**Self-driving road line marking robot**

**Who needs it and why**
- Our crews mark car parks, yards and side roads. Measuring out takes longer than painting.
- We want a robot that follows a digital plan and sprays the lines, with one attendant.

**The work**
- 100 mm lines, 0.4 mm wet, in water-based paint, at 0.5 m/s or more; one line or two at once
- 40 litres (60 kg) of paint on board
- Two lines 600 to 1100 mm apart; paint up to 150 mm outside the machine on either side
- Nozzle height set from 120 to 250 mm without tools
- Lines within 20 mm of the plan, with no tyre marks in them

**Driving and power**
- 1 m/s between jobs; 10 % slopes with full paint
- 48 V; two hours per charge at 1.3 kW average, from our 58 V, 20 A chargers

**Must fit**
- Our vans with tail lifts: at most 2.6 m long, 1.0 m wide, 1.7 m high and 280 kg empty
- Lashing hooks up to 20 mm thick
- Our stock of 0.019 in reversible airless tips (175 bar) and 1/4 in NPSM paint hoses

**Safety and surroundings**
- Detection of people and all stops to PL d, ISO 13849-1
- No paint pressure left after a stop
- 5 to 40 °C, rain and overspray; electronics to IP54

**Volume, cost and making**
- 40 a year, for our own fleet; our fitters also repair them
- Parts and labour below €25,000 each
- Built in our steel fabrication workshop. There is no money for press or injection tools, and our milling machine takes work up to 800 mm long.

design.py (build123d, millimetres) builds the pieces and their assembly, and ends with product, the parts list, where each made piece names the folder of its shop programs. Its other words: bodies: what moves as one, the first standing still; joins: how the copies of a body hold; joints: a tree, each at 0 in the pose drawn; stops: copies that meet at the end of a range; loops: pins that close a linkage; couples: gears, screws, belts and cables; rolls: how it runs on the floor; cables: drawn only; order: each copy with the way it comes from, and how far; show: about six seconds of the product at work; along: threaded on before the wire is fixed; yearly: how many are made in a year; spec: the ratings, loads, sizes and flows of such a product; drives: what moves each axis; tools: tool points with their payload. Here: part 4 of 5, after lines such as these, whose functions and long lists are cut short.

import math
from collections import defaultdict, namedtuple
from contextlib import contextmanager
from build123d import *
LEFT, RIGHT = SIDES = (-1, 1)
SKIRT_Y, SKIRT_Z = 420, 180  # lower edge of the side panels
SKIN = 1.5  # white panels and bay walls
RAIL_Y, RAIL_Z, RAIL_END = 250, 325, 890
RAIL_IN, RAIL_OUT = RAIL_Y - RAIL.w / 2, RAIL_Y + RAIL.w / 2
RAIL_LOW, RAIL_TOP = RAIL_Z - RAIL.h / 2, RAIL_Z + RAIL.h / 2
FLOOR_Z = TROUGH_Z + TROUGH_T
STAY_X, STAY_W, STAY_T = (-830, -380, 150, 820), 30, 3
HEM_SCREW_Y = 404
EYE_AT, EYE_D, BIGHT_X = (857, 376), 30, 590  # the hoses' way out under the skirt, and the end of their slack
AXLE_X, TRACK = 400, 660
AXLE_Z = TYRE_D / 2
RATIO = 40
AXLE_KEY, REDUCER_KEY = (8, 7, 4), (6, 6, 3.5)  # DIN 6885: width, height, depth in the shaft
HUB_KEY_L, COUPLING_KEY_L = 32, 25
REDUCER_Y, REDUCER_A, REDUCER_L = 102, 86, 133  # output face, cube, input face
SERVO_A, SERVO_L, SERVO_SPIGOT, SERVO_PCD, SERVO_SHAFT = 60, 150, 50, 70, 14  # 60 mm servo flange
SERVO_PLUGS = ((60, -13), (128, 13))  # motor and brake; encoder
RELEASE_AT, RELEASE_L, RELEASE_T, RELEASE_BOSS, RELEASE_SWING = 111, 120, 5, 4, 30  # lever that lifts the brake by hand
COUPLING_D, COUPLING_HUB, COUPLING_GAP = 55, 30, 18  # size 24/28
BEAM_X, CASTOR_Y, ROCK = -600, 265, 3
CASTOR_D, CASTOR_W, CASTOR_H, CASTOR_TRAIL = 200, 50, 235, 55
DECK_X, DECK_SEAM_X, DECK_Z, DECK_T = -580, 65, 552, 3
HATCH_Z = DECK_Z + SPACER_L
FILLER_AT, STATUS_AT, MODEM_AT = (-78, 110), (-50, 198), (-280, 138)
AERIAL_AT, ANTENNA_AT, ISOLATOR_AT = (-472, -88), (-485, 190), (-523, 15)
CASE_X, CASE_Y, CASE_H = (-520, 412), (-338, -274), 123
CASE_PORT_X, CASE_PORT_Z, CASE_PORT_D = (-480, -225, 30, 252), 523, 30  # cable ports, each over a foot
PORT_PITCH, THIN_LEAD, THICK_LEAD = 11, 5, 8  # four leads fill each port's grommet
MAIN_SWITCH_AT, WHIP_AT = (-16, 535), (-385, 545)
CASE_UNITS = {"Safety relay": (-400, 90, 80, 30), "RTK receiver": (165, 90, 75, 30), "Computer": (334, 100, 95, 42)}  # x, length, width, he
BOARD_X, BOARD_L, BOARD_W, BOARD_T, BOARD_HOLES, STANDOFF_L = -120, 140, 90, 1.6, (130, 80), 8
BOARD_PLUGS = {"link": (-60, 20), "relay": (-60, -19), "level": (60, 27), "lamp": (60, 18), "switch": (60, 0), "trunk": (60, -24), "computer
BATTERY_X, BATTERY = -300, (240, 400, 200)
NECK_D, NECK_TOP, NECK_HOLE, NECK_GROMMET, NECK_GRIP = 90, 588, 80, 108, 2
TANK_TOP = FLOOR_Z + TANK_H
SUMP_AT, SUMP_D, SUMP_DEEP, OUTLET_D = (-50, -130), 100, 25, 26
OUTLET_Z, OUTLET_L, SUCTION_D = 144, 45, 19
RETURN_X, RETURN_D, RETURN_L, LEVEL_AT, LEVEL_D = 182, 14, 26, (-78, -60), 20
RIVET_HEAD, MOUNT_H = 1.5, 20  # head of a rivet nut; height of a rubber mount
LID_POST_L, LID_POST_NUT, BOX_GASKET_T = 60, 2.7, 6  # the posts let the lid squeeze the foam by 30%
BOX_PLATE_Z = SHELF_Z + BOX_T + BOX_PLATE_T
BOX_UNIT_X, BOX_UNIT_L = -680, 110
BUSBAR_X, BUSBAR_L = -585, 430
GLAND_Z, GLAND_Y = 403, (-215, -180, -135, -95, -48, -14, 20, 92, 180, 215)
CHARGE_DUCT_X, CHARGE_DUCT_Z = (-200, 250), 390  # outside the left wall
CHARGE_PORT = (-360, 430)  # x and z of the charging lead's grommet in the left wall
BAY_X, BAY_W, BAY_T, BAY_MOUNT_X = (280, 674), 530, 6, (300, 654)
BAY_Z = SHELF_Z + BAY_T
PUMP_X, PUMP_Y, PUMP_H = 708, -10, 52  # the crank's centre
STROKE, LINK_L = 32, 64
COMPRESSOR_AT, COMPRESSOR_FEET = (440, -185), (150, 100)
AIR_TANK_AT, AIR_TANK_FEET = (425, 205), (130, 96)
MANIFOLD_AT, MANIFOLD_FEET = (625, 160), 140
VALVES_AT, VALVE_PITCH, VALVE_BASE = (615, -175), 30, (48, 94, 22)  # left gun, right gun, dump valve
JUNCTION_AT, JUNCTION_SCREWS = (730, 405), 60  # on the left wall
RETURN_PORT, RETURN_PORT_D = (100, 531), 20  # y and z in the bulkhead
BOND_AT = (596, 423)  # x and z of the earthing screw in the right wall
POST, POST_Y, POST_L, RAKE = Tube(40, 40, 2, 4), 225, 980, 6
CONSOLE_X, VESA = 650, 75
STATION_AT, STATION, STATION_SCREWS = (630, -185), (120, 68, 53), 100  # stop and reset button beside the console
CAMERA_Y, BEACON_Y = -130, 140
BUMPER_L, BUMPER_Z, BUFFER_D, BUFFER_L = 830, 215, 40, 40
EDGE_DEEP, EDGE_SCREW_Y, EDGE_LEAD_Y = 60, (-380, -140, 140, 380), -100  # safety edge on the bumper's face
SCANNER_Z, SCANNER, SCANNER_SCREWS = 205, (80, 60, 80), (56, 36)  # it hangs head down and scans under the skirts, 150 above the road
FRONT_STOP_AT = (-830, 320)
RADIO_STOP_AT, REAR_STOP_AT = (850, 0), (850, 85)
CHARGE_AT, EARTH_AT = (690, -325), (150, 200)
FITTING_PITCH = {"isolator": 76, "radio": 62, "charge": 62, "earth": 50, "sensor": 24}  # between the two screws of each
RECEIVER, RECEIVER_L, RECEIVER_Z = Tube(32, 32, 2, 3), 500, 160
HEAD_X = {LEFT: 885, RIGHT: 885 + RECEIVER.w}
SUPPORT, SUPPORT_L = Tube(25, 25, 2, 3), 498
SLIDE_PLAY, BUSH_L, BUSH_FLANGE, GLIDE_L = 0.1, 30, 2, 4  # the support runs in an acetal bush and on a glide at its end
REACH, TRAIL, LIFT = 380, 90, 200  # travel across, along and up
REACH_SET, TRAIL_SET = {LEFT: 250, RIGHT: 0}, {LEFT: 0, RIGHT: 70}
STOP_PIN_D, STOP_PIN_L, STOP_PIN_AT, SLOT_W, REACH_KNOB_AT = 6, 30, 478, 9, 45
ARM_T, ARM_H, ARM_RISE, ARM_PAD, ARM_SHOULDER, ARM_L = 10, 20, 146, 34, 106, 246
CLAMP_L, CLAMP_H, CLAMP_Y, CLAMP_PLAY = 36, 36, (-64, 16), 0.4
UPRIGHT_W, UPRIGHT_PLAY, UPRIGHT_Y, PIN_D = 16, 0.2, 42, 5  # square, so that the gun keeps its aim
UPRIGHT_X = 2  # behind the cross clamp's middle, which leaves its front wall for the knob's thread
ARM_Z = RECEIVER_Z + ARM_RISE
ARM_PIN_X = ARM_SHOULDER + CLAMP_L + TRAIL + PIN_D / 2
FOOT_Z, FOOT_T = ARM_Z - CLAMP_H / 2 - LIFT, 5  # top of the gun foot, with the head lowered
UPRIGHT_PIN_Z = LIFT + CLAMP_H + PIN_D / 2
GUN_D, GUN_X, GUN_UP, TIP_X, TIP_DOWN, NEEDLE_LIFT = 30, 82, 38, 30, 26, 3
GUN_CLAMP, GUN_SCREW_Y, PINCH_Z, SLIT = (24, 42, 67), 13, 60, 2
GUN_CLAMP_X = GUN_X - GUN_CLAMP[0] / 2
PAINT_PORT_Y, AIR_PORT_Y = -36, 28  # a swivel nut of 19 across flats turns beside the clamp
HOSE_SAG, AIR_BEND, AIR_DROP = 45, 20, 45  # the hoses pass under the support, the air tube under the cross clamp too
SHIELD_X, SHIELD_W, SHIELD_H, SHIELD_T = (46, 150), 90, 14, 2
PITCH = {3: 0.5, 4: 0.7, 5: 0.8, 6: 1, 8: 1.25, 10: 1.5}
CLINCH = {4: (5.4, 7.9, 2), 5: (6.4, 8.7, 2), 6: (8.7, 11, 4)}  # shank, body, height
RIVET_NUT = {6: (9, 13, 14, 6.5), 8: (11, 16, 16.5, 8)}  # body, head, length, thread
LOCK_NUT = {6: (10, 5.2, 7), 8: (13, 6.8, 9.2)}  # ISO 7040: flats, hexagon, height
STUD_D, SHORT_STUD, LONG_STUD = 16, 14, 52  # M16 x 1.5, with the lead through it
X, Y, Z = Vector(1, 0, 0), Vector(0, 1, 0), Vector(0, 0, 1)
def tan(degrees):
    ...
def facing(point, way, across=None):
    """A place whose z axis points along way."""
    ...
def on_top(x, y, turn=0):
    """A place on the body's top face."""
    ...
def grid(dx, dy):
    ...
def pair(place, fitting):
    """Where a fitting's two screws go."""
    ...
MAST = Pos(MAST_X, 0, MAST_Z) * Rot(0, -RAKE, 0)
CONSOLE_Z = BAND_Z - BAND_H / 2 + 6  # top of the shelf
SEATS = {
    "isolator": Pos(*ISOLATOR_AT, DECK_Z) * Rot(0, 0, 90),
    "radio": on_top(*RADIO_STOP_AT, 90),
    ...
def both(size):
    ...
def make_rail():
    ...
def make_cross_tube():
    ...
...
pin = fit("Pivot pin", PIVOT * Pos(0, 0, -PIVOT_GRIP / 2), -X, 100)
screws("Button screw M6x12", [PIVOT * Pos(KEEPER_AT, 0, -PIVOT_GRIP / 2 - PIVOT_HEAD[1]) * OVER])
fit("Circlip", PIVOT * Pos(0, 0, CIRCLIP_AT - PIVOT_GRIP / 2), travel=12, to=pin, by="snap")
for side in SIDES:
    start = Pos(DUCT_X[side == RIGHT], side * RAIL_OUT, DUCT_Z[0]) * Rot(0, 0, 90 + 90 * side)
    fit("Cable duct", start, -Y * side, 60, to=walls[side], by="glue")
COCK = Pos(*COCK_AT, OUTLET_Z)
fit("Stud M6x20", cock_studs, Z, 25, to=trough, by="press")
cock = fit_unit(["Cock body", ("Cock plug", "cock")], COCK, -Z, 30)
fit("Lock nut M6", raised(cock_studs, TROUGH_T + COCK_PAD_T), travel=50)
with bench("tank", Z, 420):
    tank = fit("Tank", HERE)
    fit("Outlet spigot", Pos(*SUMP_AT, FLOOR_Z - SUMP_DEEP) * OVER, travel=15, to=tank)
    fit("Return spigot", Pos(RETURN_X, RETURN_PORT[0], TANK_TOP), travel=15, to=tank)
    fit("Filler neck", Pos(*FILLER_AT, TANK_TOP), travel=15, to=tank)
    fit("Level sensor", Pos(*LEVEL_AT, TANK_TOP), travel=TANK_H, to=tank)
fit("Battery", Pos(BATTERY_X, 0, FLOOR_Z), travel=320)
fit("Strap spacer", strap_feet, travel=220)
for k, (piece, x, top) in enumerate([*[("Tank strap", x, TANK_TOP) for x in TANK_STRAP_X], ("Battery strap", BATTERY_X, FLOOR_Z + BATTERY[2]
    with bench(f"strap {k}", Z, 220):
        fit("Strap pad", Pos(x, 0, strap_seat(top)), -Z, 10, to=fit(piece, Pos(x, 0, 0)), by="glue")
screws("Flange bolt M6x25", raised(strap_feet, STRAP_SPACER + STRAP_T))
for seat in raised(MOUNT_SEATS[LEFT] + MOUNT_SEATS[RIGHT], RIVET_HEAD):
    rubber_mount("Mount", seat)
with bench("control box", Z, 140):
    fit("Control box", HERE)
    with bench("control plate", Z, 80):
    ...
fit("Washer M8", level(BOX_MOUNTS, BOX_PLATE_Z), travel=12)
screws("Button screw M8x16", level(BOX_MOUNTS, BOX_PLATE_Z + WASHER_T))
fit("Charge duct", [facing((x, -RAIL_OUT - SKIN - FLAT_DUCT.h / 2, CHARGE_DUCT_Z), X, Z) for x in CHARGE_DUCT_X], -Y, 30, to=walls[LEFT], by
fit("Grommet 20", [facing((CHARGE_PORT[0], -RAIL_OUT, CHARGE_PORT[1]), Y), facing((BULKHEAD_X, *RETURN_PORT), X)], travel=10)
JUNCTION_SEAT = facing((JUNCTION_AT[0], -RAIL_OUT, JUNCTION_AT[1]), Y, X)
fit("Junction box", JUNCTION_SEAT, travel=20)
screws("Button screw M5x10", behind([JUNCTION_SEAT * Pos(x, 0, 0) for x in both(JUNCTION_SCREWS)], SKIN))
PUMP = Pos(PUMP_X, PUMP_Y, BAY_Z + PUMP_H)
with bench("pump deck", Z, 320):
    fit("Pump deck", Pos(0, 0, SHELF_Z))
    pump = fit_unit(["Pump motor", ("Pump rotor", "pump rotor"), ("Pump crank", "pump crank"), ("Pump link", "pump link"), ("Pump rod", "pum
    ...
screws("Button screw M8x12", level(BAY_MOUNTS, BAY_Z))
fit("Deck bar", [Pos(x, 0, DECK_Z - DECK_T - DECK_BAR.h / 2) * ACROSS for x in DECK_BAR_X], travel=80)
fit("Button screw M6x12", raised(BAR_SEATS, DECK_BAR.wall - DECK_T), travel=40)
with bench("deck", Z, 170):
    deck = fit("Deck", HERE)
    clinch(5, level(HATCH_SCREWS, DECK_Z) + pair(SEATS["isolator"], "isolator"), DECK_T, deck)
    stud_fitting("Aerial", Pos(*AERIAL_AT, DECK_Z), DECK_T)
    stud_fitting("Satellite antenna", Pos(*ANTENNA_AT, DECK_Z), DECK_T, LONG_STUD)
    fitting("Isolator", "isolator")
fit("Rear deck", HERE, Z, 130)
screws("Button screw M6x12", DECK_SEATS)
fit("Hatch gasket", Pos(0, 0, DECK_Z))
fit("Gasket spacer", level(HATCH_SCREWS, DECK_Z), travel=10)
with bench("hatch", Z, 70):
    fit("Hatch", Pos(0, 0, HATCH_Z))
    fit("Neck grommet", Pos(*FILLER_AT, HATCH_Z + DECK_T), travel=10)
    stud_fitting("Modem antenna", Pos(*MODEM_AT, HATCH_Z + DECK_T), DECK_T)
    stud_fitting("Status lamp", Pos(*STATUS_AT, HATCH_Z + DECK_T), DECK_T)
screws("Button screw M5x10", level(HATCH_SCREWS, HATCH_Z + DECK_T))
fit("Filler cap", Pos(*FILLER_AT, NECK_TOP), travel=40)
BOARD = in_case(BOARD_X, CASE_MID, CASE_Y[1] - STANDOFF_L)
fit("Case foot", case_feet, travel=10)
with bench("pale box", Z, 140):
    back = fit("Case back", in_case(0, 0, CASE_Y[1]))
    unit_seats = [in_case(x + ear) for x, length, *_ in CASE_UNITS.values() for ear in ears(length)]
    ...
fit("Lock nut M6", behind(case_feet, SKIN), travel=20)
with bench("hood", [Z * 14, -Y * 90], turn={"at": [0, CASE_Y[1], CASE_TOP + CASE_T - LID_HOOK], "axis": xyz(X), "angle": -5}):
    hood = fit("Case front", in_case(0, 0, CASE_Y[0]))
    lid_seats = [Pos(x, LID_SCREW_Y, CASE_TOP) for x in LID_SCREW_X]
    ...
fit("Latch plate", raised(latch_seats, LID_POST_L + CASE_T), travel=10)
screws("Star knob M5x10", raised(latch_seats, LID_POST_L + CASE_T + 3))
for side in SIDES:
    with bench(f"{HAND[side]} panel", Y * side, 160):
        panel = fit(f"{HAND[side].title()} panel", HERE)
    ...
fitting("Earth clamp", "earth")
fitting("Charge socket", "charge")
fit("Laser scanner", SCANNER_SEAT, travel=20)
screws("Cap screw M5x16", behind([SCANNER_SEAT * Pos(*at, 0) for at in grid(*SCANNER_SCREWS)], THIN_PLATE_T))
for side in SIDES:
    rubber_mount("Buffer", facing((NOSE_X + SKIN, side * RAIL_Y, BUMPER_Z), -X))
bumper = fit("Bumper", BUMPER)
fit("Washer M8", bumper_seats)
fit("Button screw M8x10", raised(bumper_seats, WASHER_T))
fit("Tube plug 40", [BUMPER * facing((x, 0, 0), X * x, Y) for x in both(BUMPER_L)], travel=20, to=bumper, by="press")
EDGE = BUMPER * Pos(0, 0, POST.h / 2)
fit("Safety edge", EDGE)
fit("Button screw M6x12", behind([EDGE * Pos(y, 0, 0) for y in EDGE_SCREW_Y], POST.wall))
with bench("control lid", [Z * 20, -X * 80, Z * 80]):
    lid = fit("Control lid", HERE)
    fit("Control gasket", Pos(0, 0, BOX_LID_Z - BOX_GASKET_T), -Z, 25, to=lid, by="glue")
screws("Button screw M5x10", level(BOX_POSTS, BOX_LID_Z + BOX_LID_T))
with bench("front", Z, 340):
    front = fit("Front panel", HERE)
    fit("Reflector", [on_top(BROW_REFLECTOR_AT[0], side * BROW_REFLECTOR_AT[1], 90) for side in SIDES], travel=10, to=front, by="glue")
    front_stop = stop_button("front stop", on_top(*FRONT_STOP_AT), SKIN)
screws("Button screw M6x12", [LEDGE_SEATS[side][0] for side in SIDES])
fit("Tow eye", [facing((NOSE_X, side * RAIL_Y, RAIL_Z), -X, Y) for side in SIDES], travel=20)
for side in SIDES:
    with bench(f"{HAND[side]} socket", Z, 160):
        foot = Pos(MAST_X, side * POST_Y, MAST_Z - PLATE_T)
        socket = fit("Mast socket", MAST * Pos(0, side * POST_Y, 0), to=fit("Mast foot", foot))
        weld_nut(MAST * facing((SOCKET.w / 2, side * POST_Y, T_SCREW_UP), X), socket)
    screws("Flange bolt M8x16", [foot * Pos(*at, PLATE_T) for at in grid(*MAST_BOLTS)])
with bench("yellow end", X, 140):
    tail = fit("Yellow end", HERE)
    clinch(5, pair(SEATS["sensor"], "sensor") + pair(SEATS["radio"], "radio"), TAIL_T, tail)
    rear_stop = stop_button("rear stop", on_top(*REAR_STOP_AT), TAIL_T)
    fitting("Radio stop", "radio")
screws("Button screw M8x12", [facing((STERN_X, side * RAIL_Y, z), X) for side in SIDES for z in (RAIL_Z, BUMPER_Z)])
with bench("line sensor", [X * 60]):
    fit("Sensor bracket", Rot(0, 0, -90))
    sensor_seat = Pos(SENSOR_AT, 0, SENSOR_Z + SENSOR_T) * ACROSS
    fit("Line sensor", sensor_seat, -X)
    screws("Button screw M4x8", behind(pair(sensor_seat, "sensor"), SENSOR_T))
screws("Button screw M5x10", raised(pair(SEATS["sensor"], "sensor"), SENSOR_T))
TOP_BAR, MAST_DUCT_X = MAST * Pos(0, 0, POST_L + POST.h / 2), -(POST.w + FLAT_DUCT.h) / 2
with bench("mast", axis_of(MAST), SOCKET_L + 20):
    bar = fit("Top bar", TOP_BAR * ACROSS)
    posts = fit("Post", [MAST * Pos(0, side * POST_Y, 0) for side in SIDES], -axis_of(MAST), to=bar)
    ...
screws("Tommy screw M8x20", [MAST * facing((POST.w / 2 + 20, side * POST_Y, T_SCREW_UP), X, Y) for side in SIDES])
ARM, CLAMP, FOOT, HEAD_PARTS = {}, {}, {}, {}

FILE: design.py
for side in SIDES:
    arm_body, clamp_body, gun_body, needle_body = [f"{HAND[side]} {name}" for name in ("arm", "clamp", "gun", "needle")]
    out_by = BUSH_FLANGE + REACH_SET[side]
    support = MOUTH[side] * Pos(-out_by, 0, 0)
    ARM[side] = facing((HEAD_X[side], side * (RECEIVER_L / 2 + out_by + ARM_T / 2), RECEIVER_Z), -Y, X)
    CLAMP[side] = Pos(HEAD_X[side] + ARM_SHOULDER + CLAMP_L / 2 + TRAIL_SET[side], ARM[side].position.Y, ARM_Z)  # both heads are alike
    FOOT[side] = CLAMP[side] * Pos(UPRIGHT_X, -UPRIGHT_Y, FOOT_Z - ARM_Z)
    with bench(arm_body, Y * side, SUPPORT_L + 20):
        tube = fit("Support tube", support, body=arm_body)
        arm = fit("Trailing arm", ARM[side], Y * side, body=arm_body, to=tube)
        bush = fit("Slide bush", MOUTH[side] * facing((0, 0, 0), -X, Y), -Y * side, SUPPORT_L + 20, to=receivers[side], by="press")
        fit("Slide glide", support * facing((SUPPORT_L, 0, 0), X, Y), travel=20, body=arm_body, to=tube, by="press")
    reach_pin = fit("Spring pin 6x30", support * Pos(STOP_PIN_AT, 0, SUPPORT.h / 2 - STOP_PIN_L), -Z, 40, arm_body, tube, "press")
    reach_knob = screws("Star knob M8x16", [MOUTH[side] * facing((REACH_KNOB_AT, SUPPORT.w / 2 + 16, 0), Y)])
    with bench(f"{HAND[side]} head", X, 160):
        foot = fit("Gun foot", FOOT[side], body=gun_body)
        upright = fit("Upright", FOOT[side], body=gun_body, to=foot)
        holder = fit("Gun clamp", FOOT[side] * Pos(GUN_CLAMP_X, 0, 0), body=gun_body)
        fit("Shield", FOOT[side], -Z, body=gun_body)
        screws("Button screw M5x16", [FOOT[side] * Pos(*at, -FOOT_T - SHIELD_T) * OVER for at in GUN_SCREWS], gun_body)
        gun = fit_unit(["Gun body", ("Gun needle", needle_body), "Tip guard"], FOOT[side], X, 100, gun_body)
        join(gun[:1], holder, "clamp")
        screws("Cap screw M5x35", [FOOT[side] * facing((GUN_CLAMP_X, -GUN_CLAMP[1] / 2, PINCH_Z), -Y)], gun_body)
        clamp = fit("Cross clamp", CLAMP[side], Z, 70, clamp_body)
        lift_pin = fit("Spring pin 5x24", FOOT[side] * facing((-12, 0, UPRIGHT_PIN_Z), X), travel=30, body=gun_body, to=upright, by="press")
        lift_knob = screws("Star knob M8x16", [CLAMP[side] * facing((UPRIGHT_X - UPRIGHT_W / 2 - 16, -UPRIGHT_Y, 0), -X)], clamp_body)
    trail_knob = screws("Star knob M6x16", [CLAMP[side] * Pos(0, 0, ARM_H / 2 + 16)], clamp_body)
    trail_pin = fit("Spring pin 5x24", ARM[side] * Pos(ARM_PIN_X, ARM_RISE, ARM_T / 2 - 24), Y, 30, arm_body, arm, "press")  # flush on the gun's side
    HEAD_PARTS[side] = {
        "reach": (reach_knob + tube, arm + bush, reach_pin + receivers[side]),
        "trail": (trail_knob + arm, clamp + arm, clamp + trail_pin),
        "height": (lift_knob + upright, lift_pin + clamp, foot + clamp),
        "needle": gun[:2],
    }


# ---- Cables and hoses
# Outside the ducts they are tied every 200; the ties, hose clips, crimped ends and most plugs are left out
CABLES = []
POWER, SIGNAL, PAINT_HOSE, AIR_HOSE = "orange rubber", "black rubber", "dark grey rubber", "white plastic"


def at(place, *point):
    return (place * Pos(*point)).position


def run(d, finish, *corners, beyond=()):
    """A lead on the chassis: straight runs between corners, bent at 3.2 diameters. beyond: its further points, on other bodies."""
    points = [Vector(corner) for corner in corners]
    ways = [(b - a).normalized() for a, b in zip(points, points[1:])]
    marks = [(points[0], ways[0])]
    for corner, before, after in zip(points[1:], ways, ways[1:]):
        back = 3.2 * d * tan(before.get_angle(after) / 2)
        marks += [(corner - before * back, before), (corner + after * back, after)]
    marks.append((points[-1], ways[-1]))
    through = [("chassis", *mark) for mark in marks] + list(beyond)
    CABLES.append({"d": d, "finish": finish, "through": [[body, xyz(point), xyz(Vector(way).normalized())] for body, point, way in through]})


TERMINAL_X, RAIL_FRONT_X, RAIL_REAR_X, RAIL_TERMINAL_Z = BOX_UNIT_X + BOX_UNIT_L / 2, BUSBAR_X - 13, BUSBAR_X + 13, BOX_PLATE_Z + 13
LEFT_ENCODER, LEFT_MOTOR, LINK, COMPRESSOR, PLUS, ENABLE, MINUS, PUMP_MOTOR, RIGHT_MOTOR, RIGHT_ENCODER = GLAND_Y


def from_box(y, x):
    """From a unit's terminals straight out through its gland."""
    return (TERMINAL_X, y, GLAND_Z), (x, y, GLAND_Z)


def from_rail(y, x):
    """From the terminal rail up to its gland, and out through it."""
    return (RAIL_REAR_X, y, RAIL_TERMINAL_Z), (RAIL_REAR_X + 12, y, RAIL_TERMINAL_Z), (RAIL_REAR_X + 30, y, GLAND_Z), (x, y, GLAND_Z)


def port_x(k, dx):
    return CASE_PORT_X[k] + dx * PORT_PITCH / 2


LOW, HIGH = [CASE_PORT_Z + dz for dz in both(PORT_PITCH)]


def in_port(k, dx, z, outside, inside):
    """Through a port of the pale box, from one y to another; dx: the front (-1) or rear (1) hole."""
    return [(port_x(k, dx), y, z) for y in (outside, inside)]


def onto_board(plug, y):
    end = at(BOARD, *BOARD_PLUGS[plug], BOARD_T)
    return (end.X, y, end.Z), end


def case_terminal(name, end, y, z):
    x, length, *_ = CASE_UNITS[name]
    return (x + end * length / 2, y, z)


def into_junction(k, y):
    return [at(JUNCTION_SEAT, *JUNCTION_PORTS[k], depth) for depth in (y + RAIL_OUT, JUNCTION_TOP)]


# Battery, isolator, fuse, contactor and terminal rail
battery_top, isolator_x = FLOOR_Z + BATTERY[2] + TERMINAL_H, ISOLATOR_AT[0] + 21.4
plus = (BATTERY_X + BATTERY_PLUS[0], BATTERY_PLUS[1])
run(10, "red rubber", (*plus, battery_top), (*plus, 518), (-450, ISOLATOR_AT[1] + 13, 518), (isolator_x, ISOLATOR_AT[1] + 13, 518))
run(10, "red rubber", *from_box(PLUS, -420), (-420, ISOLATOR_AT[1] - 13, 518), (isolator_x, ISOLATOR_AT[1] - 13, 518))
run(10, SIGNAL, (RAIL_REAR_X, MINUS, GLAND_Z), (BATTERY_X + BATTERY_MINUS[0] - 11, MINUS, GLAND_Z))
run(10, "red rubber", (BOX_UNIT_X, -33, 395), (BOX_UNIT_X, -20, 395))
run(5, "red rubber", (BOX_UNIT_X, -63, 395), (BOX_UNIT_X, -74, 395))  # the converter is fed ahead of the contactor, whose coil it supplies
for d, finish, ys in ((8, "red rubber", (-192, -8, 76, 192)), (8, SIGNAL, (-181, -128, 88, 181)), (5, "grey rubber", (-170, -112, 20, 108, 170))):  # plus, minus, control
    for y in ys:
        run(d, finish, (TERMINAL_X, y, RAIL_TERMINAL_Z), (RAIL_FRONT_X, y, RAIL_TERMINAL_Z))
socket, lane = (CHARGE_PORT[0], BATTERY_SOCKET[1] - 11, GLAND_Z), -RAIL_OUT - SKIN - FLAT_DUCT.h / 2
run(9, POWER, at(SEATS["charge"], 0, 0, -38), at(SEATS["charge"], 0, 0, -74), (590, lane, CHARGE_DUCT_Z), (-230, lane, CHARGE_DUCT_Z), (-300, CHARGE_AT[1], CHARGE_PORT[1]),
    (CHARGE_PORT[0], CHARGE_AT[1], CHARGE_PORT[1]), (CHARGE_PORT[0], -230, CHARGE_PORT[1]), (CHARGE_PORT[0], -175, GLAND_Z), socket)

# Motors
for side, motor, encoder in ((LEFT, LEFT_MOTOR, LEFT_ENCODER), (RIGHT, RIGHT_MOTOR, RIGHT_ENCODER)):
    first, second = [at(SERVO[side], SERVO_A / 2 + 2 + PLUG_UP, y, PLUG_TAIL - back) for back, y in SERVO_PLUGS]
    run(9, POWER, *from_box(motor, -478), (-420, side * 240, 372), (236, side * 240, 372), (236, first.Y, 372), (236, first.Y, 226), (490, first.Y, 226),
        first - X * 30, first)
    run(6, "green rubber", *from_box(encoder, -474), (-415, side * 260, 366), (258, side * 260, 366), (258, second.Y, 356), (258, second.Y, 226), (540, second.Y, 226),
        second - X * 30, second)
lead = at(PUMP, *PUMP_LEAD)
run(11, POWER, *from_box(PUMP_MOTOR, -438), (-438, 242, GLAND_Z), (-300, 242, 390), (262, 242, 390), (290, 105, 410), (lead.X, 105, lead.Z), lead)
lead = Vector(*COMPRESSOR_AT, BAY_Z) + COMPRESSOR_LEAD
run(7, SIGNAL, *from_rail(COMPRESSOR, -438), (-438, -238, GLAND_Z), (-300, -238, 390), (250, -238, 390), lead - X * 35, lead)

# Into the pale box: the stop circuit. The three leads from the front run under the control box.
UNDER_BOX, stop = RAIL_TOP + 11, on_top(*FRONT_STOP_AT)
run(THICK_LEAD, "yellow rubber", *from_rail(ENABLE, -462), (-462, ENABLE, 480), (-462, -190, 480), *in_port(0, 1, LOW, -225, -302), case_terminal("Safety relay", -1, -302, LOW))
run(THIN_LEAD, "yellow rubber", at(stop, 0, 0, -STOP_DEPTH), at(stop, 0, 0, -72), (-772, 200, UNDER_BOX), (-772, -150, UNDER_BOX), (port_x(0, 1), -150, UNDER_BOX),
    *in_port(0, 1, HIGH, -150, -295), case_terminal("Safety relay", -1, -295, HIGH))
lead = at(SCANNER_SEAT, 0, SCANNER[1] / 2 + 10, SCANNER[2] / 2)
run(THIN_LEAD, "yellow rubber", lead, (lead.X, 0, UNDER_BOX), (lead.X, -157, UNDER_BOX), (port_x(0, -1), -157, UNDER_BOX),
    *in_port(0, -1, HIGH, -157, -301), case_terminal("Safety relay", -1, -301, HIGH))
lead = at(EDGE, EDGE_LEAD_Y, 0, -POST.h - 6)
run(THIN_LEAD, "yellow rubber", lead, (-800, lead.Y, BUMPER_Z), (-800, -164, 300), (-800, -164, UNDER_BOX), (port_x(0, -1), -164, UNDER_BOX),
    *in_port(0, -1, LOW, -164, -295), (-468, -295, 502), case_terminal("Safety relay", -1, -295, 502))
run(THIN_LEAD, "yellow rubber", (JUNCTION_AT[0] - JUNCTION[0] / 2, -265, 384), (port_x(1, -1), -265, 384), *in_port(1, -1, LOW, -242, -296),
    case_terminal("Safety relay", 1, -296, LOW))

# Into the pale box: supply, antennas and signals
TOP_LANE, hatch_studs = 585, HATCH_Z + DECK_T - SHORT_STUD
run(THICK_LEAD, SIGNAL, *from_box(LINK, -466), (-466, LINK, 460), (port_x(1, 1), LINK, 460), *in_port(1, 1, LOW, -190, -322), *onto_board("link", -322))
run(THIN_LEAD, SIGNAL, (*MODEM_AT, hatch_studs), (*MODEM_AT, 526), *in_port(1, -1, HIGH, -60, -303), (port_x(1, -1), -303, TOP_LANE), (266, -303, TOP_LANE), (266, -303, 550),
    case_terminal("Computer", -1, -303, 550))
run(THIN_LEAD, SIGNAL, (*AERIAL_AT, DECK_Z - SHORT_STUD), (*AERIAL_AT, 519), (port_x(1, 1), AERIAL_AT[1], 519), *in_port(1, 1, HIGH, -160, -296), (port_x(1, 1), -296, TOP_LANE),
    (100, -296, TOP_LANE), (100, -296, 550), case_terminal("RTK receiver", -1, -296, 550))
run(THIN_LEAD, SIGNAL, (*ANTENNA_AT, DECK_Z - LONG_STUD), (*ANTENNA_AT, 478), (-186, ANTENNA_AT[1], 478), (-186, -224, 478), (-120, -224, 478), (-40, -224, LOW),
    *in_port(2, 1, LOW, -224, -296), case_terminal("RTK receiver", -1, -296, LOW))
run(THIN_LEAD, SIGNAL, (*STATUS_AT, hatch_studs), (*STATUS_AT, 526.5), (port_x(2, 1), STATUS_AT[1], HIGH), *in_port(2, 1, HIGH, 100, -322), (10, -322, 553), *onto_board("lamp", -322))
run(THIN_LEAD, SIGNAL, (LEVEL_AT[0], LEVEL_AT[1] - 26, TANK_TOP + 10), (LEVEL_AT[0], -120, TANK_TOP + 10), *in_port(2, -1, HIGH, -170, -313), (-5, -313, 562), *onto_board("level", -313))
run(THICK_LEAD, SIGNAL, (JUNCTION_AT[0] - JUNCTION[0] / 2, -257, 390), (port_x(2, -1), -257, 390), *in_port(2, -1, LOW, -242, -324), *onto_board("trunk", -324))

# Inside the pale box; the leads of the main switch and the whip unplug, so that the hood comes away
run(6, SIGNAL, case_terminal("Safety relay", 1, -296, 505), (-320, -296, 505), (-280, -310, 505), *onto_board("relay", -310))
run(4, SIGNAL, (MAIN_SWITCH_AT[0] - 10, -301, MAIN_SWITCH_AT[1]), *onto_board("switch", -301))
run(5, SIGNAL, case_terminal("Computer", -1, -312, 562), (225, -312, 562), (170, -322, 572), *onto_board("computer", -322))
run(5, SIGNAL, case_terminal("RTK receiver", 1, -296, 540), case_terminal("Computer", -1, -296, 540))
run(4, SIGNAL, (WHIP_AT[0], CASE_Y[0] + SHORT_STUD, WHIP_AT[1]), (WHIP_AT[0], -310, WHIP_AT[1]), (WHIP_AT[0], -310, TOP_LANE), (88, -310, TOP_LANE), (88, -296, 538),
    case_terminal("RTK receiver", -1, -296, 538))

# Down the mast
CAMERA_LANE, ANTENNA_LANE, BEACON_LANE, CONSOLE_LANE, STATION_LANE = [k * 5.3 - POST_Y for k in range(-2, 3)]


def down_mast(y, up, lane):
    stud_end = POST_L + POST.h - LONG_STUD
    return [at(MAST, *point) for point in ((0, y, stud_end), (0, y, up), (MAST_DUCT_X, -180, up), (MAST_DUCT_X, lane, up), (MAST_DUCT_X, lane, 200))]


run(THIN_LEAD, SIGNAL, *down_mast(CAMERA_Y, 950, CAMERA_LANE), (730, -250, 464), (port_x(3, 1), -250, 464), *in_port(3, 1, LOW, -250, -296), case_terminal("Computer", -1, -296, LOW))
run(THIN_LEAD, SIGNAL, *down_mast(0, 943, ANTENNA_LANE), (740, -240, 450), (port_x(3, -1), -240, 450), *in_port(3, -1, LOW, -240, -296), case_terminal("RTK receiver", 1, -296, LOW))
run(5, SIGNAL, *down_mast(BEACON_Y, 937, BEACON_LANE), (797, -206, 450), (797, -190, 421), *into_junction(3, -190))
plug = Vector(CONSOLE_X + 50, -CONSOLE[1] / 2 - 12, CONSOLE_Z + 24)
run(THIN_LEAD, SIGNAL, plug, (plug.X, CONSOLE_LANE, plug.Z), at(MAST, MAST_DUCT_X, CONSOLE_LANE, 626), at(MAST, MAST_DUCT_X, CONSOLE_LANE, 220), (720, -230, 464),
    (port_x(3, 1), -230, 464), *in_port(3, 1, HIGH, -230, -296), case_terminal("Computer", -1, -296, HIGH))
plug = at(STATION_SEAT, *STATION_GLAND)
run(THIN_LEAD, "yellow rubber", plug, plug + X * 20, at(MAST, MAST_DUCT_X, STATION_LANE, 640), at(MAST, MAST_DUCT_X, STATION_LANE, 235), (715, -221, 474), (port_x(3, -1), -221, 474),
    *in_port(3, -1, HIGH, -221, -323), (port_x(3, -1), -323, TOP_LANE), (-290, -323, TOP_LANE), (-325, -296, 560), case_terminal("Safety relay", 1, -296, 560))

# To the junction box
coils = [Vector(VALVES_AT[0] + VALVE_COIL[0], y, BAY_Z + VALVE_BASE[2] + VALVE_COIL[1]) for y in VALVE_Y]
for k, coil in enumerate(coils[:2]):
    run(4, SIGNAL, coil, *into_junction(k, coil.Y))
run(4, SIGNAL, coils[2], coils[2] + X * 35, *into_junction(4, -160))
run(5, "yellow rubber", at(SEATS["radio"], 0, 0, -10), at(SEATS["radio"], 0, 0, -36), (790, -60, 410), *into_junction(2, -110))
stop = on_top(*REAR_STOP_AT)
run(5, "yellow rubber", at(stop, 0, 0, -STOP_DEPTH), at(stop, 0, 0, -68), (800, 20, 368), *into_junction(7, -100))
lead = at(sensor_seat, 0, 14, LINE_SENSOR_H / 2)
run(5, SIGNAL, lead, (845, 0, lead.Z), (810, 0, 200), (795, -60, 340), *into_junction(6, -130))
sensor = Vector(MANIFOLD_AT[0] + 62, MANIFOLD_AT[1] + MANIFOLD_PORTS[-1], BAY_Z + MANIFOLD_PORT_Z)
run(4, SIGNAL, sensor, sensor + X * 22, (745, sensor.Y, 415), (745, 100, 415), (745, -70, 380), *into_junction(5, -130))

# Static from the spray goes from the pump deck to the chassis, on to the earth clamp and into the road
run(4, "green rubber", (BAY_MOUNT_X[1] - 7, RAIL_Y, BAY_Z + 2.5), (BOND_AT[0], RAIL_Y + 8, BAY_Z + 2.5), at(BOND, 0, 0, 2) - Z * 5)
screw = pair(SEATS["earth"], "earth")[1]
run(2, "green rubber", (STAY_X[2], -HEM_SCREW_Y, SKIRT_Z + 12), (STAY_X[2], -HEM_SCREW_Y, SKIRT_Z + 22), (STAY_X[2] + 10, -392, SKIRT_Z + 22), at(screw, 0, 0, -22), at(screw, 0, 0, -6))
run(2, "stainless steel", at(SEATS["earth"], 0, 0, 14), at(SEATS["earth"], 0, 0, 24), (257, -428, 1), (300, -428, 1))  # trails on the road

# Paint and air
inlet, outlet, port_z = at(PUMP, *PUMP_INLET), at(PUMP, *PUMP_OUTLET), BAY_Z + MANIFOLD_PORT_Z
feed, *to_gun = [Vector(MANIFOLD_AT[0] + 40, MANIFOLD_AT[1] + y, port_z) for y in MANIFOLD_PORTS[:-1]]
run(26, "clear", (SUMP_AT[0] + OUTLET_L, SUMP_AT[1], OUTLET_Z), at(COCK, COCK_IN, 0, 0))
run(26, "clear", at(COCK, COCK_OUT, 0, 0), at(COCK, COCK_OUT + 60, 0, 0), (288, 0, OUTLET_Z), (490, 0, OUTLET_Z), inlet - X * 50, inlet)  # between the two reducers
run(12, PAINT_HOSE, outlet, (PUMP_X, feed.Y, outlet.Z), (PUMP_X, feed.Y, port_z), feed)
run(10, "red rubber", feed - X * 80, (440, 130, port_z), (370, 130, 490), (300, *RETURN_PORT), (RETURN_X + RETURN_L, *RETURN_PORT))
start, end = Vector(*COMPRESSOR_AT, BAY_Z) + COMPRESSOR_OUT, Vector(*AIR_TANK_AT, BAY_Z) + AIR_IN
run(8, AIR_HOSE, start, start + X * 30, (542, -85, 490), (end.X, 70, 490), end - Y * 46, end)
start, valve_z = Vector(*AIR_TANK_AT, BAY_Z) + AIR_OUT, BAY_Z + VALVE_PORT[1]
run(6, AIR_HOSE, start, start + X * 22, (575, start.Y, 488), (562, 60, 488), (560, -110, 488), (558, VALVE_Y[2], valve_z), (VALVES_AT[0] - VALVE_PORT[0], VALVE_Y[2], valve_z))
outlet_x, end = VALVES_AT[0] + VALVE_PORT[0], Vector(*MANIFOLD_AT, BAY_Z) + DUMP_AIR
run(6, AIR_HOSE, (outlet_x, VALVE_Y[2], valve_z), (672, VALVE_Y[2], valve_z), (672, -105, 440), (640, -70, 492), (590, 60, 492), end + Z * 45, end)
for side, start, x, valve_y in zip(SIDES, to_gun, (765, 782), VALVE_Y):
    def loop(y, *marks):
        """What hangs between the eye and a port of the gun. marks: how far ahead of the port and below it, and which way it runs there."""
        port = at(FOOT[side], GUN_PORT_X, y, GUN_UP)
        sag = (f"{HAND[side]} arm", (HEAD_X[side] + SUPPORT.w, port.Y, RECEIVER_Z - HOSE_SAG), X)
        return [sag, *[(f"{HAND[side]} gun", port - (ahead, 0, below), way) for ahead, below, way in marks], (f"{HAND[side]} gun", port, X)]

    def bight(x, z, dx, dy):
        """Slack inside the side panel, up to 360 of which pay out through the eye as the head is run out."""
        inner, outer, eye = side * 300, side * (EYE_AT[1] + dy), EYE_AT[0] + dx
        return (x, inner, z), (BIGHT_X, inner, z), (BIGHT_X, outer, z), (eye, outer, z), (eye, outer, SKIRT_Z - 5)

    run(10, PAINT_HOSE, start, (x, start.Y, port_z), (x, start.Y, 228), *bight(x, 228, 3, 4), beyond=loop(PAINT_PORT_Y, (80, 0, X)))
    run(6, AIR_HOSE, (outlet_x, valve_y, valve_z), (682, valve_y, valve_z), (682, valve_y, 255), (745, valve_y + side * 20, 255),
        *bight(745, 255, -5, -6), beyond=loop(AIR_PORT_Y, (90, AIR_DROP, X), (10 + 2 * AIR_BEND, AIR_DROP, X), (10 + AIR_BEND, AIR_DROP / 2, Z), (10, 0, X)))


# ---- The pieces
WHITE, YELLOW, BLACK, SLATE, RED, PALE = "#e6e8ee paint", "#e0aa10 paint", "black paint", "#4a5568 paint", "#b8352b paint", "#dcdde2 paint"
STEEL, S355, SHEET_STEEL, C45 = "mild steel S235", "structural steel S355", "steel DC01", "steel C45"
SHEET_ALU, BAR_ALU = "aluminium 5052-H32", "aluminium 6061-T6"
MADE = [
    (STEEL, BLACK, ["Rail", "Cross tube", "Axle tube", "Pivot tube", "Pivot lug", "End plate", "Trough", "Left wall", "Right wall", "Bulkhead", "Panel stay",
                    "Mast pad", "Hanger", "Receiver", "Drive top", "Drive cheek", "Drive web", "Reducer mount", "Beam", "Castor pad", "Pivot sleeve",
                    "Rail sleeve", "Coupling guard", "Console band", "Console shelf", "Brace", "Brace sleeve",
                    "Gusset", "Floor bearer", "Deck bracket", "Hose eye", "Scanner mount", "Deck bar"]),
    (C45, "blackened steel", ["Axle", "Hub", "Pivot pin"]),
    (STEEL, "zinc steel", ["End washer", "Tank strap", "Battery strap", "Gun foot"]),
    (S355, "zinc steel", ["Support tube", "Trailing arm", "Upright"]),
    (SHEET_STEEL, WHITE, ["Left panel", "Right panel", "Front panel"]),
    (SHEET_STEEL, YELLOW, ["Yellow end"]),
    (SHEET_STEEL, "light grey paint", ["Control box", "Control lid"]),
    (STEEL, YELLOW, ["Bumper", "Post", "Top bar", "Post sleeve", "Bar sleeve"]),
    (STEEL, RED, ["Mast foot", "Mast socket"]),
    (SHEET_ALU, SLATE, ["Deck", "Rear deck", "Hatch"]),
    (SHEET_ALU, PALE, ["Case back", "Case front", "Case lid"]),
    (SHEET_ALU, WHITE, ["Shield"]),
    (STEEL, WHITE, ["Sensor bracket"]),
    (SHEET_ALU, "aluminium", ["Control plate"]),
    (STEEL, "dark grey paint", ["Pump deck"]),
    (BAR_ALU, "aluminium", ["Cross clamp", "Gun clamp"]),
    ("foam", "black rubber", ["Hatch gasket", "Control gasket", "Case gasket", "Strap pad"]),
    ("HDPE", "white plastic", ["Tank"]),
    ("FR4", "green", ["Controller board"]),
]


def thread(d, start, end, male=False, pitch=None):
    return {"male": male, "d": d, "pitch": pitch or PITCH[d], "from": xyz(start), "to": xyz(end)}


def stud(d, length, pitch=None):
    return [thread(d, (0, 0, 0), (0, 0, -length), True, pitch)]


def tapped(d, spots, z, depth, pitch=None):
    return [thread(d, (*at, z), (*at, z + depth), pitch=pitch) for at in spots]


def bought(name, material, finish, grams, threads=None):
    return {"bought": name, "material": material, "finish": finish, "grams": grams, **({"threads": threads} if threads else {})}


def zinc(name, grams, threads=None):
    return bought(name, "zinc steel", "zinc steel", grams, threads)


def plastic(name, colour, grams, threads=None):
    return bought(name, "PA6", f"{colour} plastic", grams, threads)


def unit(name, parts):
    return {piece: bought(name, *row) for piece, row in parts.items()}


def flange_bolt(d, length):
    return zinc(f"hex flange bolt M{d} x {length}, class 8.8, zinc plated, DIN 6921", round(d * d * (length + 2.4 * d) * 0.00616, 1), stud(d, length))


def mount(kind, d, height, length, deep, grams):
    return unit(f"rubber buffer mount {d} x {height} M8, stud {length} mm and tapped hole", {
        f"{kind} stud plate": ("zinc steel", "zinc steel", grams[0], stud(8, length)),
        f"{kind} rubber": ("rubber, 55 shore a", "black rubber", grams[1]),
        f"{kind} nut plate": ("zinc steel", "zinc steel", grams[2], tapped(8, CENTRE, height, -deep))})


CENTRE, GUN_NOSE = [(0, 0)], [(GUN_X + TIP_X, 0, GUN_UP - GUN_HEAD / 2 - z) for z in (0, 5)]
CAP_SCREWS, BUTTON_SCREWS = [(3, 6), (4, 8), (5, 16), (5, 35), (6, 10), (6, 12), (10, 20)], [(4, 8), (5, 6), (5, 10), (5, 16), (6, 12), (8, 10), (8, 12), (8, 16)]
FLANGE_BOLTS = [(6, 25), (8, 16), (8, 20), (8, 25), (8, 35), (8, 60), (8, 80), (10, 16), (10, 20), (10, 25), (10, 50)]
BOUGHT = {
    **{f"Cap screw M{d}x{length}": {"bought": f"ISO4762 M{d}x{length}"} for d, length in CAP_SCREWS},
    **{f"Button screw M{d}x{length}": {"bought": f"ISO7380 M{d}x{length}"} for d, length in BUTTON_SCREWS},
    **{f"Flange bolt M{d}x{length}": flange_bolt(d, length) for d, length in FLANGE_BOLTS},
    **{f"Clinch nut M{d}": {"bought": f"CLINCH M{d}"} for d in CLINCH},
    **{f"Rivet nut M{d}": zinc(f"blind rivet nut M{d}, flat head, sheet 0.5-3, steel", d - 1.5, tapped(d, CENTRE, row[3] - row[2], -row[3])) for d, row in RIVET_NUT.items()},
    "Set screw M6x10": {"bought": "ISO4026 M6x10"},
    "Washer M8": {"bought": "ISO7089 M8"},
    **{f"Lock nut M{d}": {"bought": f"ISO7040 M{d}"} for d in LOCK_NUT},
    "Stud M5x10": {"bought": "STUD M5x10"},
    "Stud M6x20": {"bought": "STUD M6x20"},
    "Tow eye": bought("swivel eye bolt M8 x 12, 300 kg in any direction", "alloy steel", "zinc steel", 100, stud(8, 12)),
    "Stud nut": {"bought": "ISO4035 M16x1.5"},
    "Standoff M3x8": {"bought": "STANDOFF M3x8"},
    "Flange nut M10": zinc("serrated flange nut M10, class 8, zinc plated, DIN 6923", 13, tapped(10, CENTRE, 0, 10)),
    "Weld nut M8": bought("hexagon weld nut M8, DIN 929", "mild steel", "black paint", 6, tapped(8, CENTRE, 0, 6.5)),
    "Large washer M8": zinc("extra large washer ISO7094 M8, 28 x 3", 13),
    "Thin nut M5": {"bought": "ISO4035 M5"},
    "Gasket spacer": bought("round spacer for M5, 10 x 2, aluminium", "aluminium", "aluminium", 0.3),
    "Case foot": bought("round spacer for M6, 14 x 6, aluminium", "aluminium", "aluminium", 2),
    "Strap spacer": zinc("spacer washer for M6, 18 x 3, from a set of 1 to 6 thick", 5),
    "Case post": bought("female-female hexagon standoff M5 x 60, 8 across flats, brass", "brass", "brass", 25, tapped(5, CENTRE, 0, 12) + tapped(5, CENTRE, LID_POST_L, -12)),
    "Lid post": bought("male-female hexagon standoff M5 x 60 + 8, 8 across flats, brass", "brass", "brass", 28, stud(5, 8) + tapped(5, CENTRE, LID_POST_L, -12)),
    **{f"Key {key[0]}x{key[1]}x{length}": bought(f"parallel key DIN6885 A {key[0]} x {key[1]} x {length}, steel C45", C45, "bright steel", round(key[0] * key[1] * length * 0.0074, 1))
       for key, length in ((AXLE_KEY, HUB_KEY_L), (AXLE_KEY, COUPLING_KEY_L), (REDUCER_KEY, COUPLING_KEY_L))},
    "Spring pin 6x30": bought("slotted spring pin ISO 8752 6 x 30, heavy duty", "spring steel", "blackened steel", 3.9),

    "Spring pin 5x24": bought("slotted spring pin ISO 8752 5 x 24, heavy duty", "spring steel", "blackened steel", 2.2),
    "Circlip": bought("shaft circlip DIN 471 20 x 1.2, groove 19 x 1.3", "spring steel", "blackened steel", 1.3),
    "Pivot bush": plastic("flanged plain bush 20 x 23 x 21.5, flange 30, plastic", "dark grey", 3.8),
    "Slide bush": bought("telescope bush for tube 25 x 25 in 32 x 32 x 2, acetal", "POM", "black plastic", 8),
    "Slide glide": bought("telescope glide plug for tube 25 x 25 x 2 in 32 x 32 x 2, acetal", "POM", "black plastic", 7),
    "Star knob M5x10": bought("star knob 25, M5x10 stud, DIN 6336", "zinc steel", "black plastic", 8, stud(5, 10)),
    "Star knob M6x16": bought("star knob 32, M6x16 stud, DIN 6336", "zinc steel", "black plastic", 15, stud(6, 16)),
    "Star knob M8x16": bought("star knob 40, M8x16 stud, DIN 6336", "zinc steel", "black plastic", 29, stud(8, 16)),
    "Tommy screw M8x20": bought("tommy screw M8 x 20 with fixed bar", "zinc steel", RED, 70, stud(8, 20)),
    "Latch plate": plastic("escutcheon for a knob, 56 x 24", "black", 4),
    "Tube plug 40": bought("tube end plug or cap, plug for tube 40 x 40 x 1-2.5", "polyethylene", "black plastic", 9),
    "Tube plug 40x50": bought("ribbed end plug for tube 50 x 40 x 3", "polyethylene", "black plastic", 11),
    "Tube plug 20": bought("ribbed end plug for tube 20 x 20 x 2", "polyethylene", "black plastic", 2),
    "Grommet 20": bought("open grommet, hole 20, bore 15, sheet 1.5", "rubber", "black rubber", 2),
    "Grommet 30": bought("sealing grommet IP66, hole 30, sheet 2, for one lead of 8 and three of 5", "rubber", "black rubber", 6),
    "Thin lead grommet": bought("sealing grommet IP66, hole 30, sheet 2, for four leads of 5", "rubber", "black rubber", 6),
    "Hose grommet": bought("open grommet, hole 30, bore 24, sheet 3", "rubber", "black rubber", 4),
    "Neck grommet": bought("lip grommet, hole 108, for a pipe of 90, sheet 3", "rubber", "black rubber", 22),
    "Cable gland": plastic("cable gland M20 x 1.5, cable 6 to 13 mm, nylon, IP68", "grey", 10, stud(20, 9, 1.5)),
    "Gland nut": plastic("locknut for a cable gland, M20 x 1.5, nylon", "grey", 2, tapped(20, CENTRE, 0, 6, 1.5)),
    "Switch ring": plastic("fixing ring for 22 mm switches, M22 x 1.5", "grey", 4, tapped(22, CENTRE, 0, 6, 1.5)),
    **mount("Mount", 30, MOUNT_H, 20, 7, (18, 13, 13)),
    **mount("Buffer", BUFFER_D, BUFFER_L, 23, 8, (28, 52, 24)),
    **unit("piloted flange bearing unit UCFC205, shaft 25, spigot 70, bolt circle 90", {
        "Bearing housing": ("cast iron", "green paint", 640),
        "Bearing outer ring": ("bearing steel 100Cr6", "bright steel", 105),
        "Bearing inner ring": ("bearing steel 100Cr6", "bright steel", 86)}),
    **unit("foam-filled wheel 300 x 80, four bolts on 100, 200 kg", {"Tyre": ("rubber", "black rubber", 2900), "Wheel rim": ("steel", "dark grey paint", 1500)}),
    **unit("jaw coupling 24/28, bores 20 and 25, spider 64 Shore D, 75 N m", {
        "Axle coupling hub": ("steel", "blackened steel", 490, [thread(6, (COUPLING_D / 2, 0, -COUPLING_HUB / 2), (16, 0, -COUPLING_HUB / 2))]),
        "Reducer coupling hub": ("steel", "blackened steel", 530, [thread(6, (COUPLING_D / 2, 0, -COUPLING_HUB / 2), (13, 0, -COUPLING_HUB / 2))]),
        "Coupling spider": ("TPU", "green plastic", 20)}),
    **unit(f"right-angle planetary reducer, size 80, 1:{RATIO}, 120 N m, square output flange with spigot 60 h8, for a 60 mm servo flange", {
        "Reducer housing": ("aluminium with steel ring gears", "aluminium", 2500,
                            [thread(5, (REDUCER_L, y, z - REDUCER_A / 2), (REDUCER_L - 11, y, z - REDUCER_A / 2)) for y, z in SERVO_BOLTS]),
        "Reducer output": ("alloy steel 42CrMo4", "bright steel", 750),
        "Reducer input": ("alloy steel 42CrMo4", "bright steel", 950)}),
    **unit("brushless servo motor 48 V 400 W, 1.27 N m, 3000 rpm, with 24 V brake, latching hand release with switch and 2500-line encoder, IP65", {
        "Servo case": ("aluminium", "black paint", 480),
        "Servo stator": ("electrical steel and copper", "copper", 620),
        "Servo rotor": ("steel", "bright steel", 430),
        "Servo brake": ("steel", "blackened steel", 300),
        "Servo encoder": ("PA6", "black plastic", 50),
        "Brake lever": ("steel", RED, 60)}),
    "Servo plug": plastic("keyed push-pull angle plug, IP67, 40 A", "black", 25),
    **unit("swivel castor, top plate 140 x 110, 200 x 50 rubber, 200 kg", {
        "Castor plate": ("zinc steel", "zinc steel", 723), "Castor fork": ("zinc steel", "zinc steel", 1078), "Castor wheel": ("rubber", "dark grey rubber", 1302)}),
    **unit("airless piston pump, 3 l/min, 175 bar, with brushless motor 48 V 1.1 kW and 1:16 planetary gearbox", {
        "Pump motor": ("aluminium, steel and copper", "dark grey paint", 4200),
        "Pump rotor": ("steel", "bright steel", 2300),
        "Pump case": ("aluminium A380", "grey paint", 2500, tapped(50, CENTRE, -114, 14, 1.5)),
        "Pump crank": ("alloy steel 42CrMo4", "bright steel", 2000),
        "Pump link": ("phosphor bronze", "bronze", 130),
        "Pump rod": ("stainless steel 420", "chrome", 330),
        "Piston packing": ("PTFE and leather", "blue plastic", 5),
        "Throat packing": ("PTFE and leather", "blue plastic", 10),
        "Packing nut": ("brass", "brass", 22, [thread(30, (0, 0, -100), (0, 0, -106), True, 1.5)]),
        "Pump cylinder": ("stainless steel 304", "stainless steel", 920, [thread(50, (0, 0, z), (0, 0, z - 12), True, 1.5) for z in (-100, -184)] + tapped(30, CENTRE, -100, -6, 1.5)),
        "Pump sleeve": ("stainless steel 420", "chrome", 150),
        "Foot valve": ("stainless steel 304", "stainless steel", 520, tapped(50, CENTRE, -184, -12, 1.5)),
        "Inlet ball": ("stainless steel 420", "chrome", 11),
        "Outlet ball": ("stainless steel 420", "chrome", 2)}),
    "Manifold": bought("paint manifold 250 bar with 50 mesh filter, relief valve, pressure sensor and a prime and dump valve that air holds shut", "stainless steel 304",
                       "stainless steel", 2700, tapped(STUD_D, [(0, ACCUMULATOR_Y)], MANIFOLD[2], -SHORT_STUD - 2, 1.5)),
    "Accumulator": bought("diaphragm accumulator 0.16 l, 250 bar, charged to 100 bar, M16 x 1.5", "stainless steel 316", BLACK, 1000, stud(STUD_D, SHORT_STUD, 1.5)),
    "Compressor": bought("oil-free compressor 48 V 120 W, 8 bar, with pressure switch and non-return valve", "aluminium", "dark grey paint", 2600),
    "Air receiver": bought("air receiver 1 l, 10 bar, with safety valve and 6 bar regulator", "steel", "dark grey paint", 1300),
    **unit("valve terminal G1/8: base with a common inlet and three 3/2 solenoid valves, 24 V 3 W, spring return", {
        "Valve base": ("aluminium", "aluminium", 260), "Air valve": ("aluminium", "black plastic", 90)}),
    **unit("three-way suction cock 19 mm, T port, with 30 mesh strainer in a screwed bowl", {
        "Cock body": ("glass-filled PP", "black plastic", 260), "Cock plug": ("glass-filled PP", "red plastic", 30)}),
    "Outlet spigot": bought("spin-weld hose elbow 19 mm", "HDPE", "white plastic", 16),
    "Return spigot": bought("spin-weld hose elbow 8 mm", "HDPE", "white plastic", 5),
    "Level sensor": bought("capacitive level probe 24 V, 4-20 mA, with spin-weld boss", "HDPE", "black plastic", 90),
    "Filler neck": bought("spin-weld filler neck with thread 90 x 6", "HDPE", "white plastic", 120,
                          [thread(NECK_D, *[(0, 0, NECK_TOP - TANK_TOP - down) for down in (0, CAP_SKIRT)], True, 6)]),
    "Filler cap": bought("vented screw cap 90 x 6", "PP", "#1d3563 plastic", 70, tapped(NECK_D, CENTRE, 0, -CAP_SKIRT, 6)),
    **unit("automatic airless gun, 250 bar, air cylinder 6 bar, spring return, with reversible tip 0.019 in", {
        "Gun body": ("stainless steel 316", "stainless steel", 480, [thread(14, *GUN_NOSE, True, 1)]),
        "Gun needle": ("stainless steel 420", "bright steel", 35),
        "Tip guard": ("PA6", "white plastic", 25, [thread(14, *GUN_NOSE, pitch=1)])}),
    "Battery": bought("lithium iron phosphate battery 48 V 60 Ah, 100 A, 200 A for 10 s, IP67, with protection board, thermistors, main fuse and fused charge port", "steel case", "dark grey paint", 28000),
    "Servo drive": bought("servo drive 48 V 15 A, 40 A peak, CAN, brake output with open-circuit monitor, safe torque off", "aluminium", "black paint", 420),
    "Pump drive": bought("brushless motor drive 48 V 35 A, 70 A peak, CAN", "aluminium", "black paint", 650),
    "Converter": bought("DC converter 48 V to 24 V 10 A, fused", "aluminium", "aluminium", 480),
    "Fuse": plastic("slow fuse 100 A 58 V in a covered holder", "black", 110),
    "Contactor": plastic("contactor 48 V 150 A, coil 24 V, with mirror contact and timed precharge", "black", 430),
    "Terminal rail": plastic("terminal rail 150 A, 21 covered blocks, one with a fuse of 10 A", "grey", 380),
    "Junction box": plastic("distributor box 24 V with eight M12 plugs, IP67", "black", 260, tapped(5, [(x, 0) for x in both(JUNCTION_SCREWS)], 0, 11)),
    "Cable duct": bought("self-adhesive cable duct 44 x 54", "PVC", "grey plastic", 75),
    "Charge duct": bought("self-adhesive cable duct 30 x 14", "PVC", "grey plastic", 45),
    "Mast duct": bought("self-adhesive cable duct 30 x 14", "PVC", "#e0aa10 plastic", 45),
    "Safety relay": plastic("configurable safety relay 24 V 3 W, PL e, six two-channel inputs, monitored reset, three safe outputs", "yellow", 220),
    "RTK receiver": bought("two-antenna RTK receiver with inertial unit and radio, 24 V 4 W", "aluminium", "black paint", 260),
    "Computer": bought("fanless computer 24 V 12 W with mobile modem", "aluminium", "black paint", 520),
    "Satellite antenna": plastic("GNSS antenna, through-hole stud M16", "white", 260, stud(STUD_D, LONG_STUD, 1.5)),
    "Aerial": plastic("stub aerial 2.4 GHz, stud M16", "black", 30, stud(STUD_D, SHORT_STUD, 1.5)),
    "Modem antenna": plastic("mobile radio antenna, stud M16", "#22262e", 120, stud(STUD_D, SHORT_STUD, 1.5)),
    "Status lamp": plastic("LED signal lamp 24 V 2 W, stud M16", "#1d3563", 70, stud(STUD_D, SHORT_STUD, 1.5)),
    "Beacon": plastic("LED flashing beacon 24 V 6 W, stud M16", "orange", 190, stud(STUD_D, LONG_STUD, 1.5)),
    "Whip antenna": plastic("right-angle whip antenna 868 MHz, stud M16", "black", 45, stud(STUD_D, SHORT_STUD, 1.5)),
    "Camera": plastic("network camera 24 V 3 W, IP67, stud M16", "black", 240, stud(STUD_D, LONG_STUD, 1.5)),
    "Console": plastic("10 inch touch panel 24 V 10 W, IP65, VESA 75", "black", 1400, tapped(4, grid(VESA, VESA), 0, 8)),
    "Isolator": plastic("battery isolator switch 48 V 150 A", "grey", 190),
    "Laser scanner": bought("safety laser scanner PL d, 270 degrees, two OSSD outputs, 24 V 4 W, IP65", "aluminium", "black paint", 700, tapped(5, grid(*SCANNER_SCREWS), 0, 11)),
    "Safety edge": bought("safety edge 830 x 40 x 60, PL d, 8k2, 45 of overtravel, on an aluminium rail", "PU foam on aluminium", "#e0aa10 rubber", 1100,
                          tapped(6, [(y, 0) for y in EDGE_SCREW_Y], 0, 12)),
    "Radio stop": plastic("two-channel radio stop receiver 24 V 1 W", "#e8b820", 130),
    "Charge socket": plastic("charging socket 58 V 20 A with sprung flap", "dark grey", 90),
    "Earth clamp": bought("earthing clamp for a trailing wire", "stainless steel 304", "grey paint", 70),
    "Line sensor": plastic("contrast sensor 24 V 1 W, IP67", "white", 50, tapped(4, [(x, 0) for x in both(FITTING_PITCH["sensor"])], 0, 8)),
    "Reflector": bought("self-adhesive reflector 110 x 26", "acrylic", "#e8b820 plastic", 12),
    "Main switch": plastic("rotary main switch 22 mm, 24 V 10 A, with yellow plate", "#e8b820", 70, stud(22, 14, 1.5)),
    **unit("emergency stop button 22 mm, 40 mm head, twist release, 2 NC", {
        "Stop button body": ("PA6", "black plastic", 14, stud(22, 13, 1.5)),
        "Stop button head": ("PA6", "red plastic", 14),
        "Stop button contacts": ("PA6", "grey plastic", 28)}),
    **unit("control station IP66 with emergency stop button, 40 mm head, 2 NC, and reset button, 1 NO", {
        "Stop station": ("polycarbonate", "#e8b820 plastic", 230, tapped(4, [(x, 0) for x in both(STATION_SCREWS)], 0, 8)),
        "Station stop head": ("PA6", "red plastic", 14),
        "Reset button": ("PA6", "blue plastic", 2)}),
}
PIECES = {name: {"folder": name.lower().replace(" ", "_"), "material": material, "finish": finish} for material, finish, names in MADE for name in names}


# ---- Axes
def hinge(name, on, moves, at, axis, **more):
    return {"name": name, "type": "hinge", "on": on, "moves": moves, "at": xyz(at), "axis": xyz(axis), **more}


def slide(name, on, moves, at, axis, ends, **more):
    return {**hinge(name, on, moves, at, axis), "type": "slide", "range": list(ends), **more}


def pump_point(point):
    return (PUMP * Pos(point)).position


JOINTS = [
    hinge("rock", "chassis", "beam", PIVOT.position, X, range=[-ROCK, ROCK], holds_by="load"),  # the road under the castors sets it
    hinge("pump", "chassis", "pump crank", PUMP.position, X),
    hinge("pump rotor", "chassis", "pump rotor", PUMP.position, X),
    hinge("pump link", "pump crank", "pump link", pump_point(CRANK_PIN), X),
    slide("pump rod", "chassis", "pump rod", pump_point(WRIST_PIN), Z, (0, STROKE)),
    slide("inlet ball", "chassis", "inlet ball", pump_point((0, 0, INLET_BALL_Z)), Z, (0, INLET_LIFT), holds_by="load"),
    slide("outlet ball", "pump rod", "outlet ball", pump_point((0, 0, OUTLET_BALL_Z)), Z, (0, OUTLET_LIFT), holds_by="load"),
    hinge("cock", "chassis", "cock", COCK.position, Z, range=[-90, 90], holds_by=cock),  # rinse, run, drain
    slide("reset", "chassis", "reset", RESET.position, -Z, (0, RESET_TRAVEL), holds_by=[station[0], station[2]]),
]
STOPS = [{"joint": "rock", "at": side * ROCK, "between": beam + rails[side]} for side in SIDES]
for name, lift, parts in (("inlet ball", INLET_LIFT, ["Inlet ball-1", "Foot valve-1"]), ("outlet ball", OUTLET_LIFT, ["Outlet ball-1", "Pump rod-1"])):
    STOPS += [{"joint": name, "at": end, "between": parts} for end in (0, lift)]
COUPLES = [{"follows": "pump rotor", "drive": "pump", "ratio": 16, "between": pump[1:3], "unit": True}]
# Pump: 3.5 N m x 16 x 0.9; a turn gives 15.7 cm3, which at 175 bar takes 44 N m.
DRIVES = [{"joint": "pump", "by": pump[:2], "rated": 50, "peak": 100, "speed": 1140, "brake": False}]
for name, place, parts in (("front stop", on_top(*FRONT_STOP_AT), front_stop), ("rear stop", on_top(*REAR_STOP_AT), rear_stop), ("console stop", CONSOLE_STOP, station[:2])):
    JOINTS.append(slide(name, "chassis", name, place.position, -axis_of(place), (0, STOP_TRAVEL), holds_by=parts))
for side, hand in HAND.items():
    swivel, parts = Vector(BEAM_X, side * CASTOR_Y, CASTOR_H), HEAD_PARTS[side]
    JOINTS += [
        hinge(f"{hand} wheel", "chassis", f"{hand} wheel", (AXLE_X, side * TRACK / 2, AXLE_Z), Y),
        hinge(f"{hand} rotor", "chassis", f"{hand} rotor", SERVO[side].position, X),
        # With both brakes lifted, about 150 N pushes the robot.
        hinge(f"{hand} release", "chassis", f"{hand} lever", RELEASE[side].position, -Y, range=[0, RELEASE_SWING], holds_by=DRIVE_PARTS[side]["release"]),
        hinge(f"{hand} swivel", "beam", f"{hand} fork", swivel, Z),
        hinge(f"{hand} castor", f"{hand} fork", f"{hand} castor", swivel + (CASTOR_TRAIL, 0, CASTOR_AXLE[2]), Y),
    ]
    for name, on, moves, place, axis, ends in (
        ("reach", "chassis", "arm", MOUTH[side], Y * side, (-REACH_SET[side], REACH - REACH_SET[side])),
        ("trail", f"{hand} arm", "clamp", CLAMP[side], X, (-TRAIL_SET[side], TRAIL - TRAIL_SET[side])),
        ("height", f"{hand} clamp", "gun", CLAMP[side] * Pos(UPRIGHT_X, -UPRIGHT_Y, 0), Z, (0, LIFT)),
    ):
        holds, *meets = parts[name]
        JOINTS.append(slide(f"{hand} {name}", on, f"{hand} {moves}", place.position, axis, ends, holds_by=holds))
        STOPS += [{"joint": f"{hand} {name}", "at": end, "between": met} for end, met in zip(ends, meets)]
    JOINTS.append(slide(f"{hand} needle", f"{hand} gun", f"{hand} needle", (FOOT[side] * Pos(40, 0, GUN_UP)).position, -X, (0, NEEDLE_LIFT)))
    STOPS += [{"joint": f"{hand} needle", "at": at, "between": parts["needle"]} for at in (0, NEEDLE_LIFT)]
    COUPLES.append({"follows": f"{hand} rotor", "drive": f"{hand} wheel", "ratio": side * RATIO, "between": DRIVE_PARTS[side]["gears"], "unit": True})
    # Wheel: 1.27 N m x 40 x 0.9, and the reducer's limit at peak. Needle: 6 bar on a piston of 24, against the gun's own spring.
    DRIVES += [
        {"joint": f"{hand} wheel", "by": DRIVE_PARTS[side]["motor"], "rated": 46, "peak": 120, "speed": 450, "brake": True},
        {"joint": f"{hand} needle", "by": parts["needle"], "rated": 250, "peak": 260, "speed": 100, "brake": False},
    ]


def copies(piece, shape):
    return [place * shape for place in PLACES[piece]]


if __name__ == "__main__":
    assembly = Compound(children=[
        *copies("Rail", make_rail()),  # Rail
        *copies("Cross tube", make_cross_tube()),  # Cross tube
        *copies("Axle tube", make_axle_tube()),  # Axle tube
        *copies("Pivot tube", make_pivot_tube()),  # Pivot tube
        *copies("Rail sleeve", make_rail_sleeve()),  # Rail sleeve
        *copies("Pivot lug", make_pivot_lug()),  # Pivot lug
        *copies("Trough", make_trough()),  # Trough
        *copies("Floor bearer", make_floor_bearer()),  # Floor bearer
        *copies("Hanger", make_hanger()),  # Hanger
        *copies("Scanner mount", make_scanner_mount()),  # Scanner mount
        *copies("End plate", make_end_plate()),  # End plate
        *copies("Gusset", make_gusset()),  # Gusset
        *copies("Panel stay", make_panel_stay()),  # Panel stay
        *copies("Hose eye", make_hose_eye()),  # Hose eye
        *copies("Hose grommet", make_grommet(EYE_D, 24, STAY_T)),  # Hose grommet
        *copies("Mast pad", make_mast_pad()),  # Mast pad
        *copies("Left wall", make_left_wall()),  # Left wall
        *copies("Receiver", make_receiver()),  # Receiver
        *copies("Weld nut M8", make_weld_nut()),  # Weld nut M8
        *copies("Right wall", make_right_wall()),  # Right wall
        *copies("Bulkhead", make_bulkhead()),  # Bulkhead
        *copies("Deck bracket", make_deck_bracket()),  # Deck bracket
        *copies("Clinch nut M6", make_clinch_nut(6)),  # Clinch nut M6
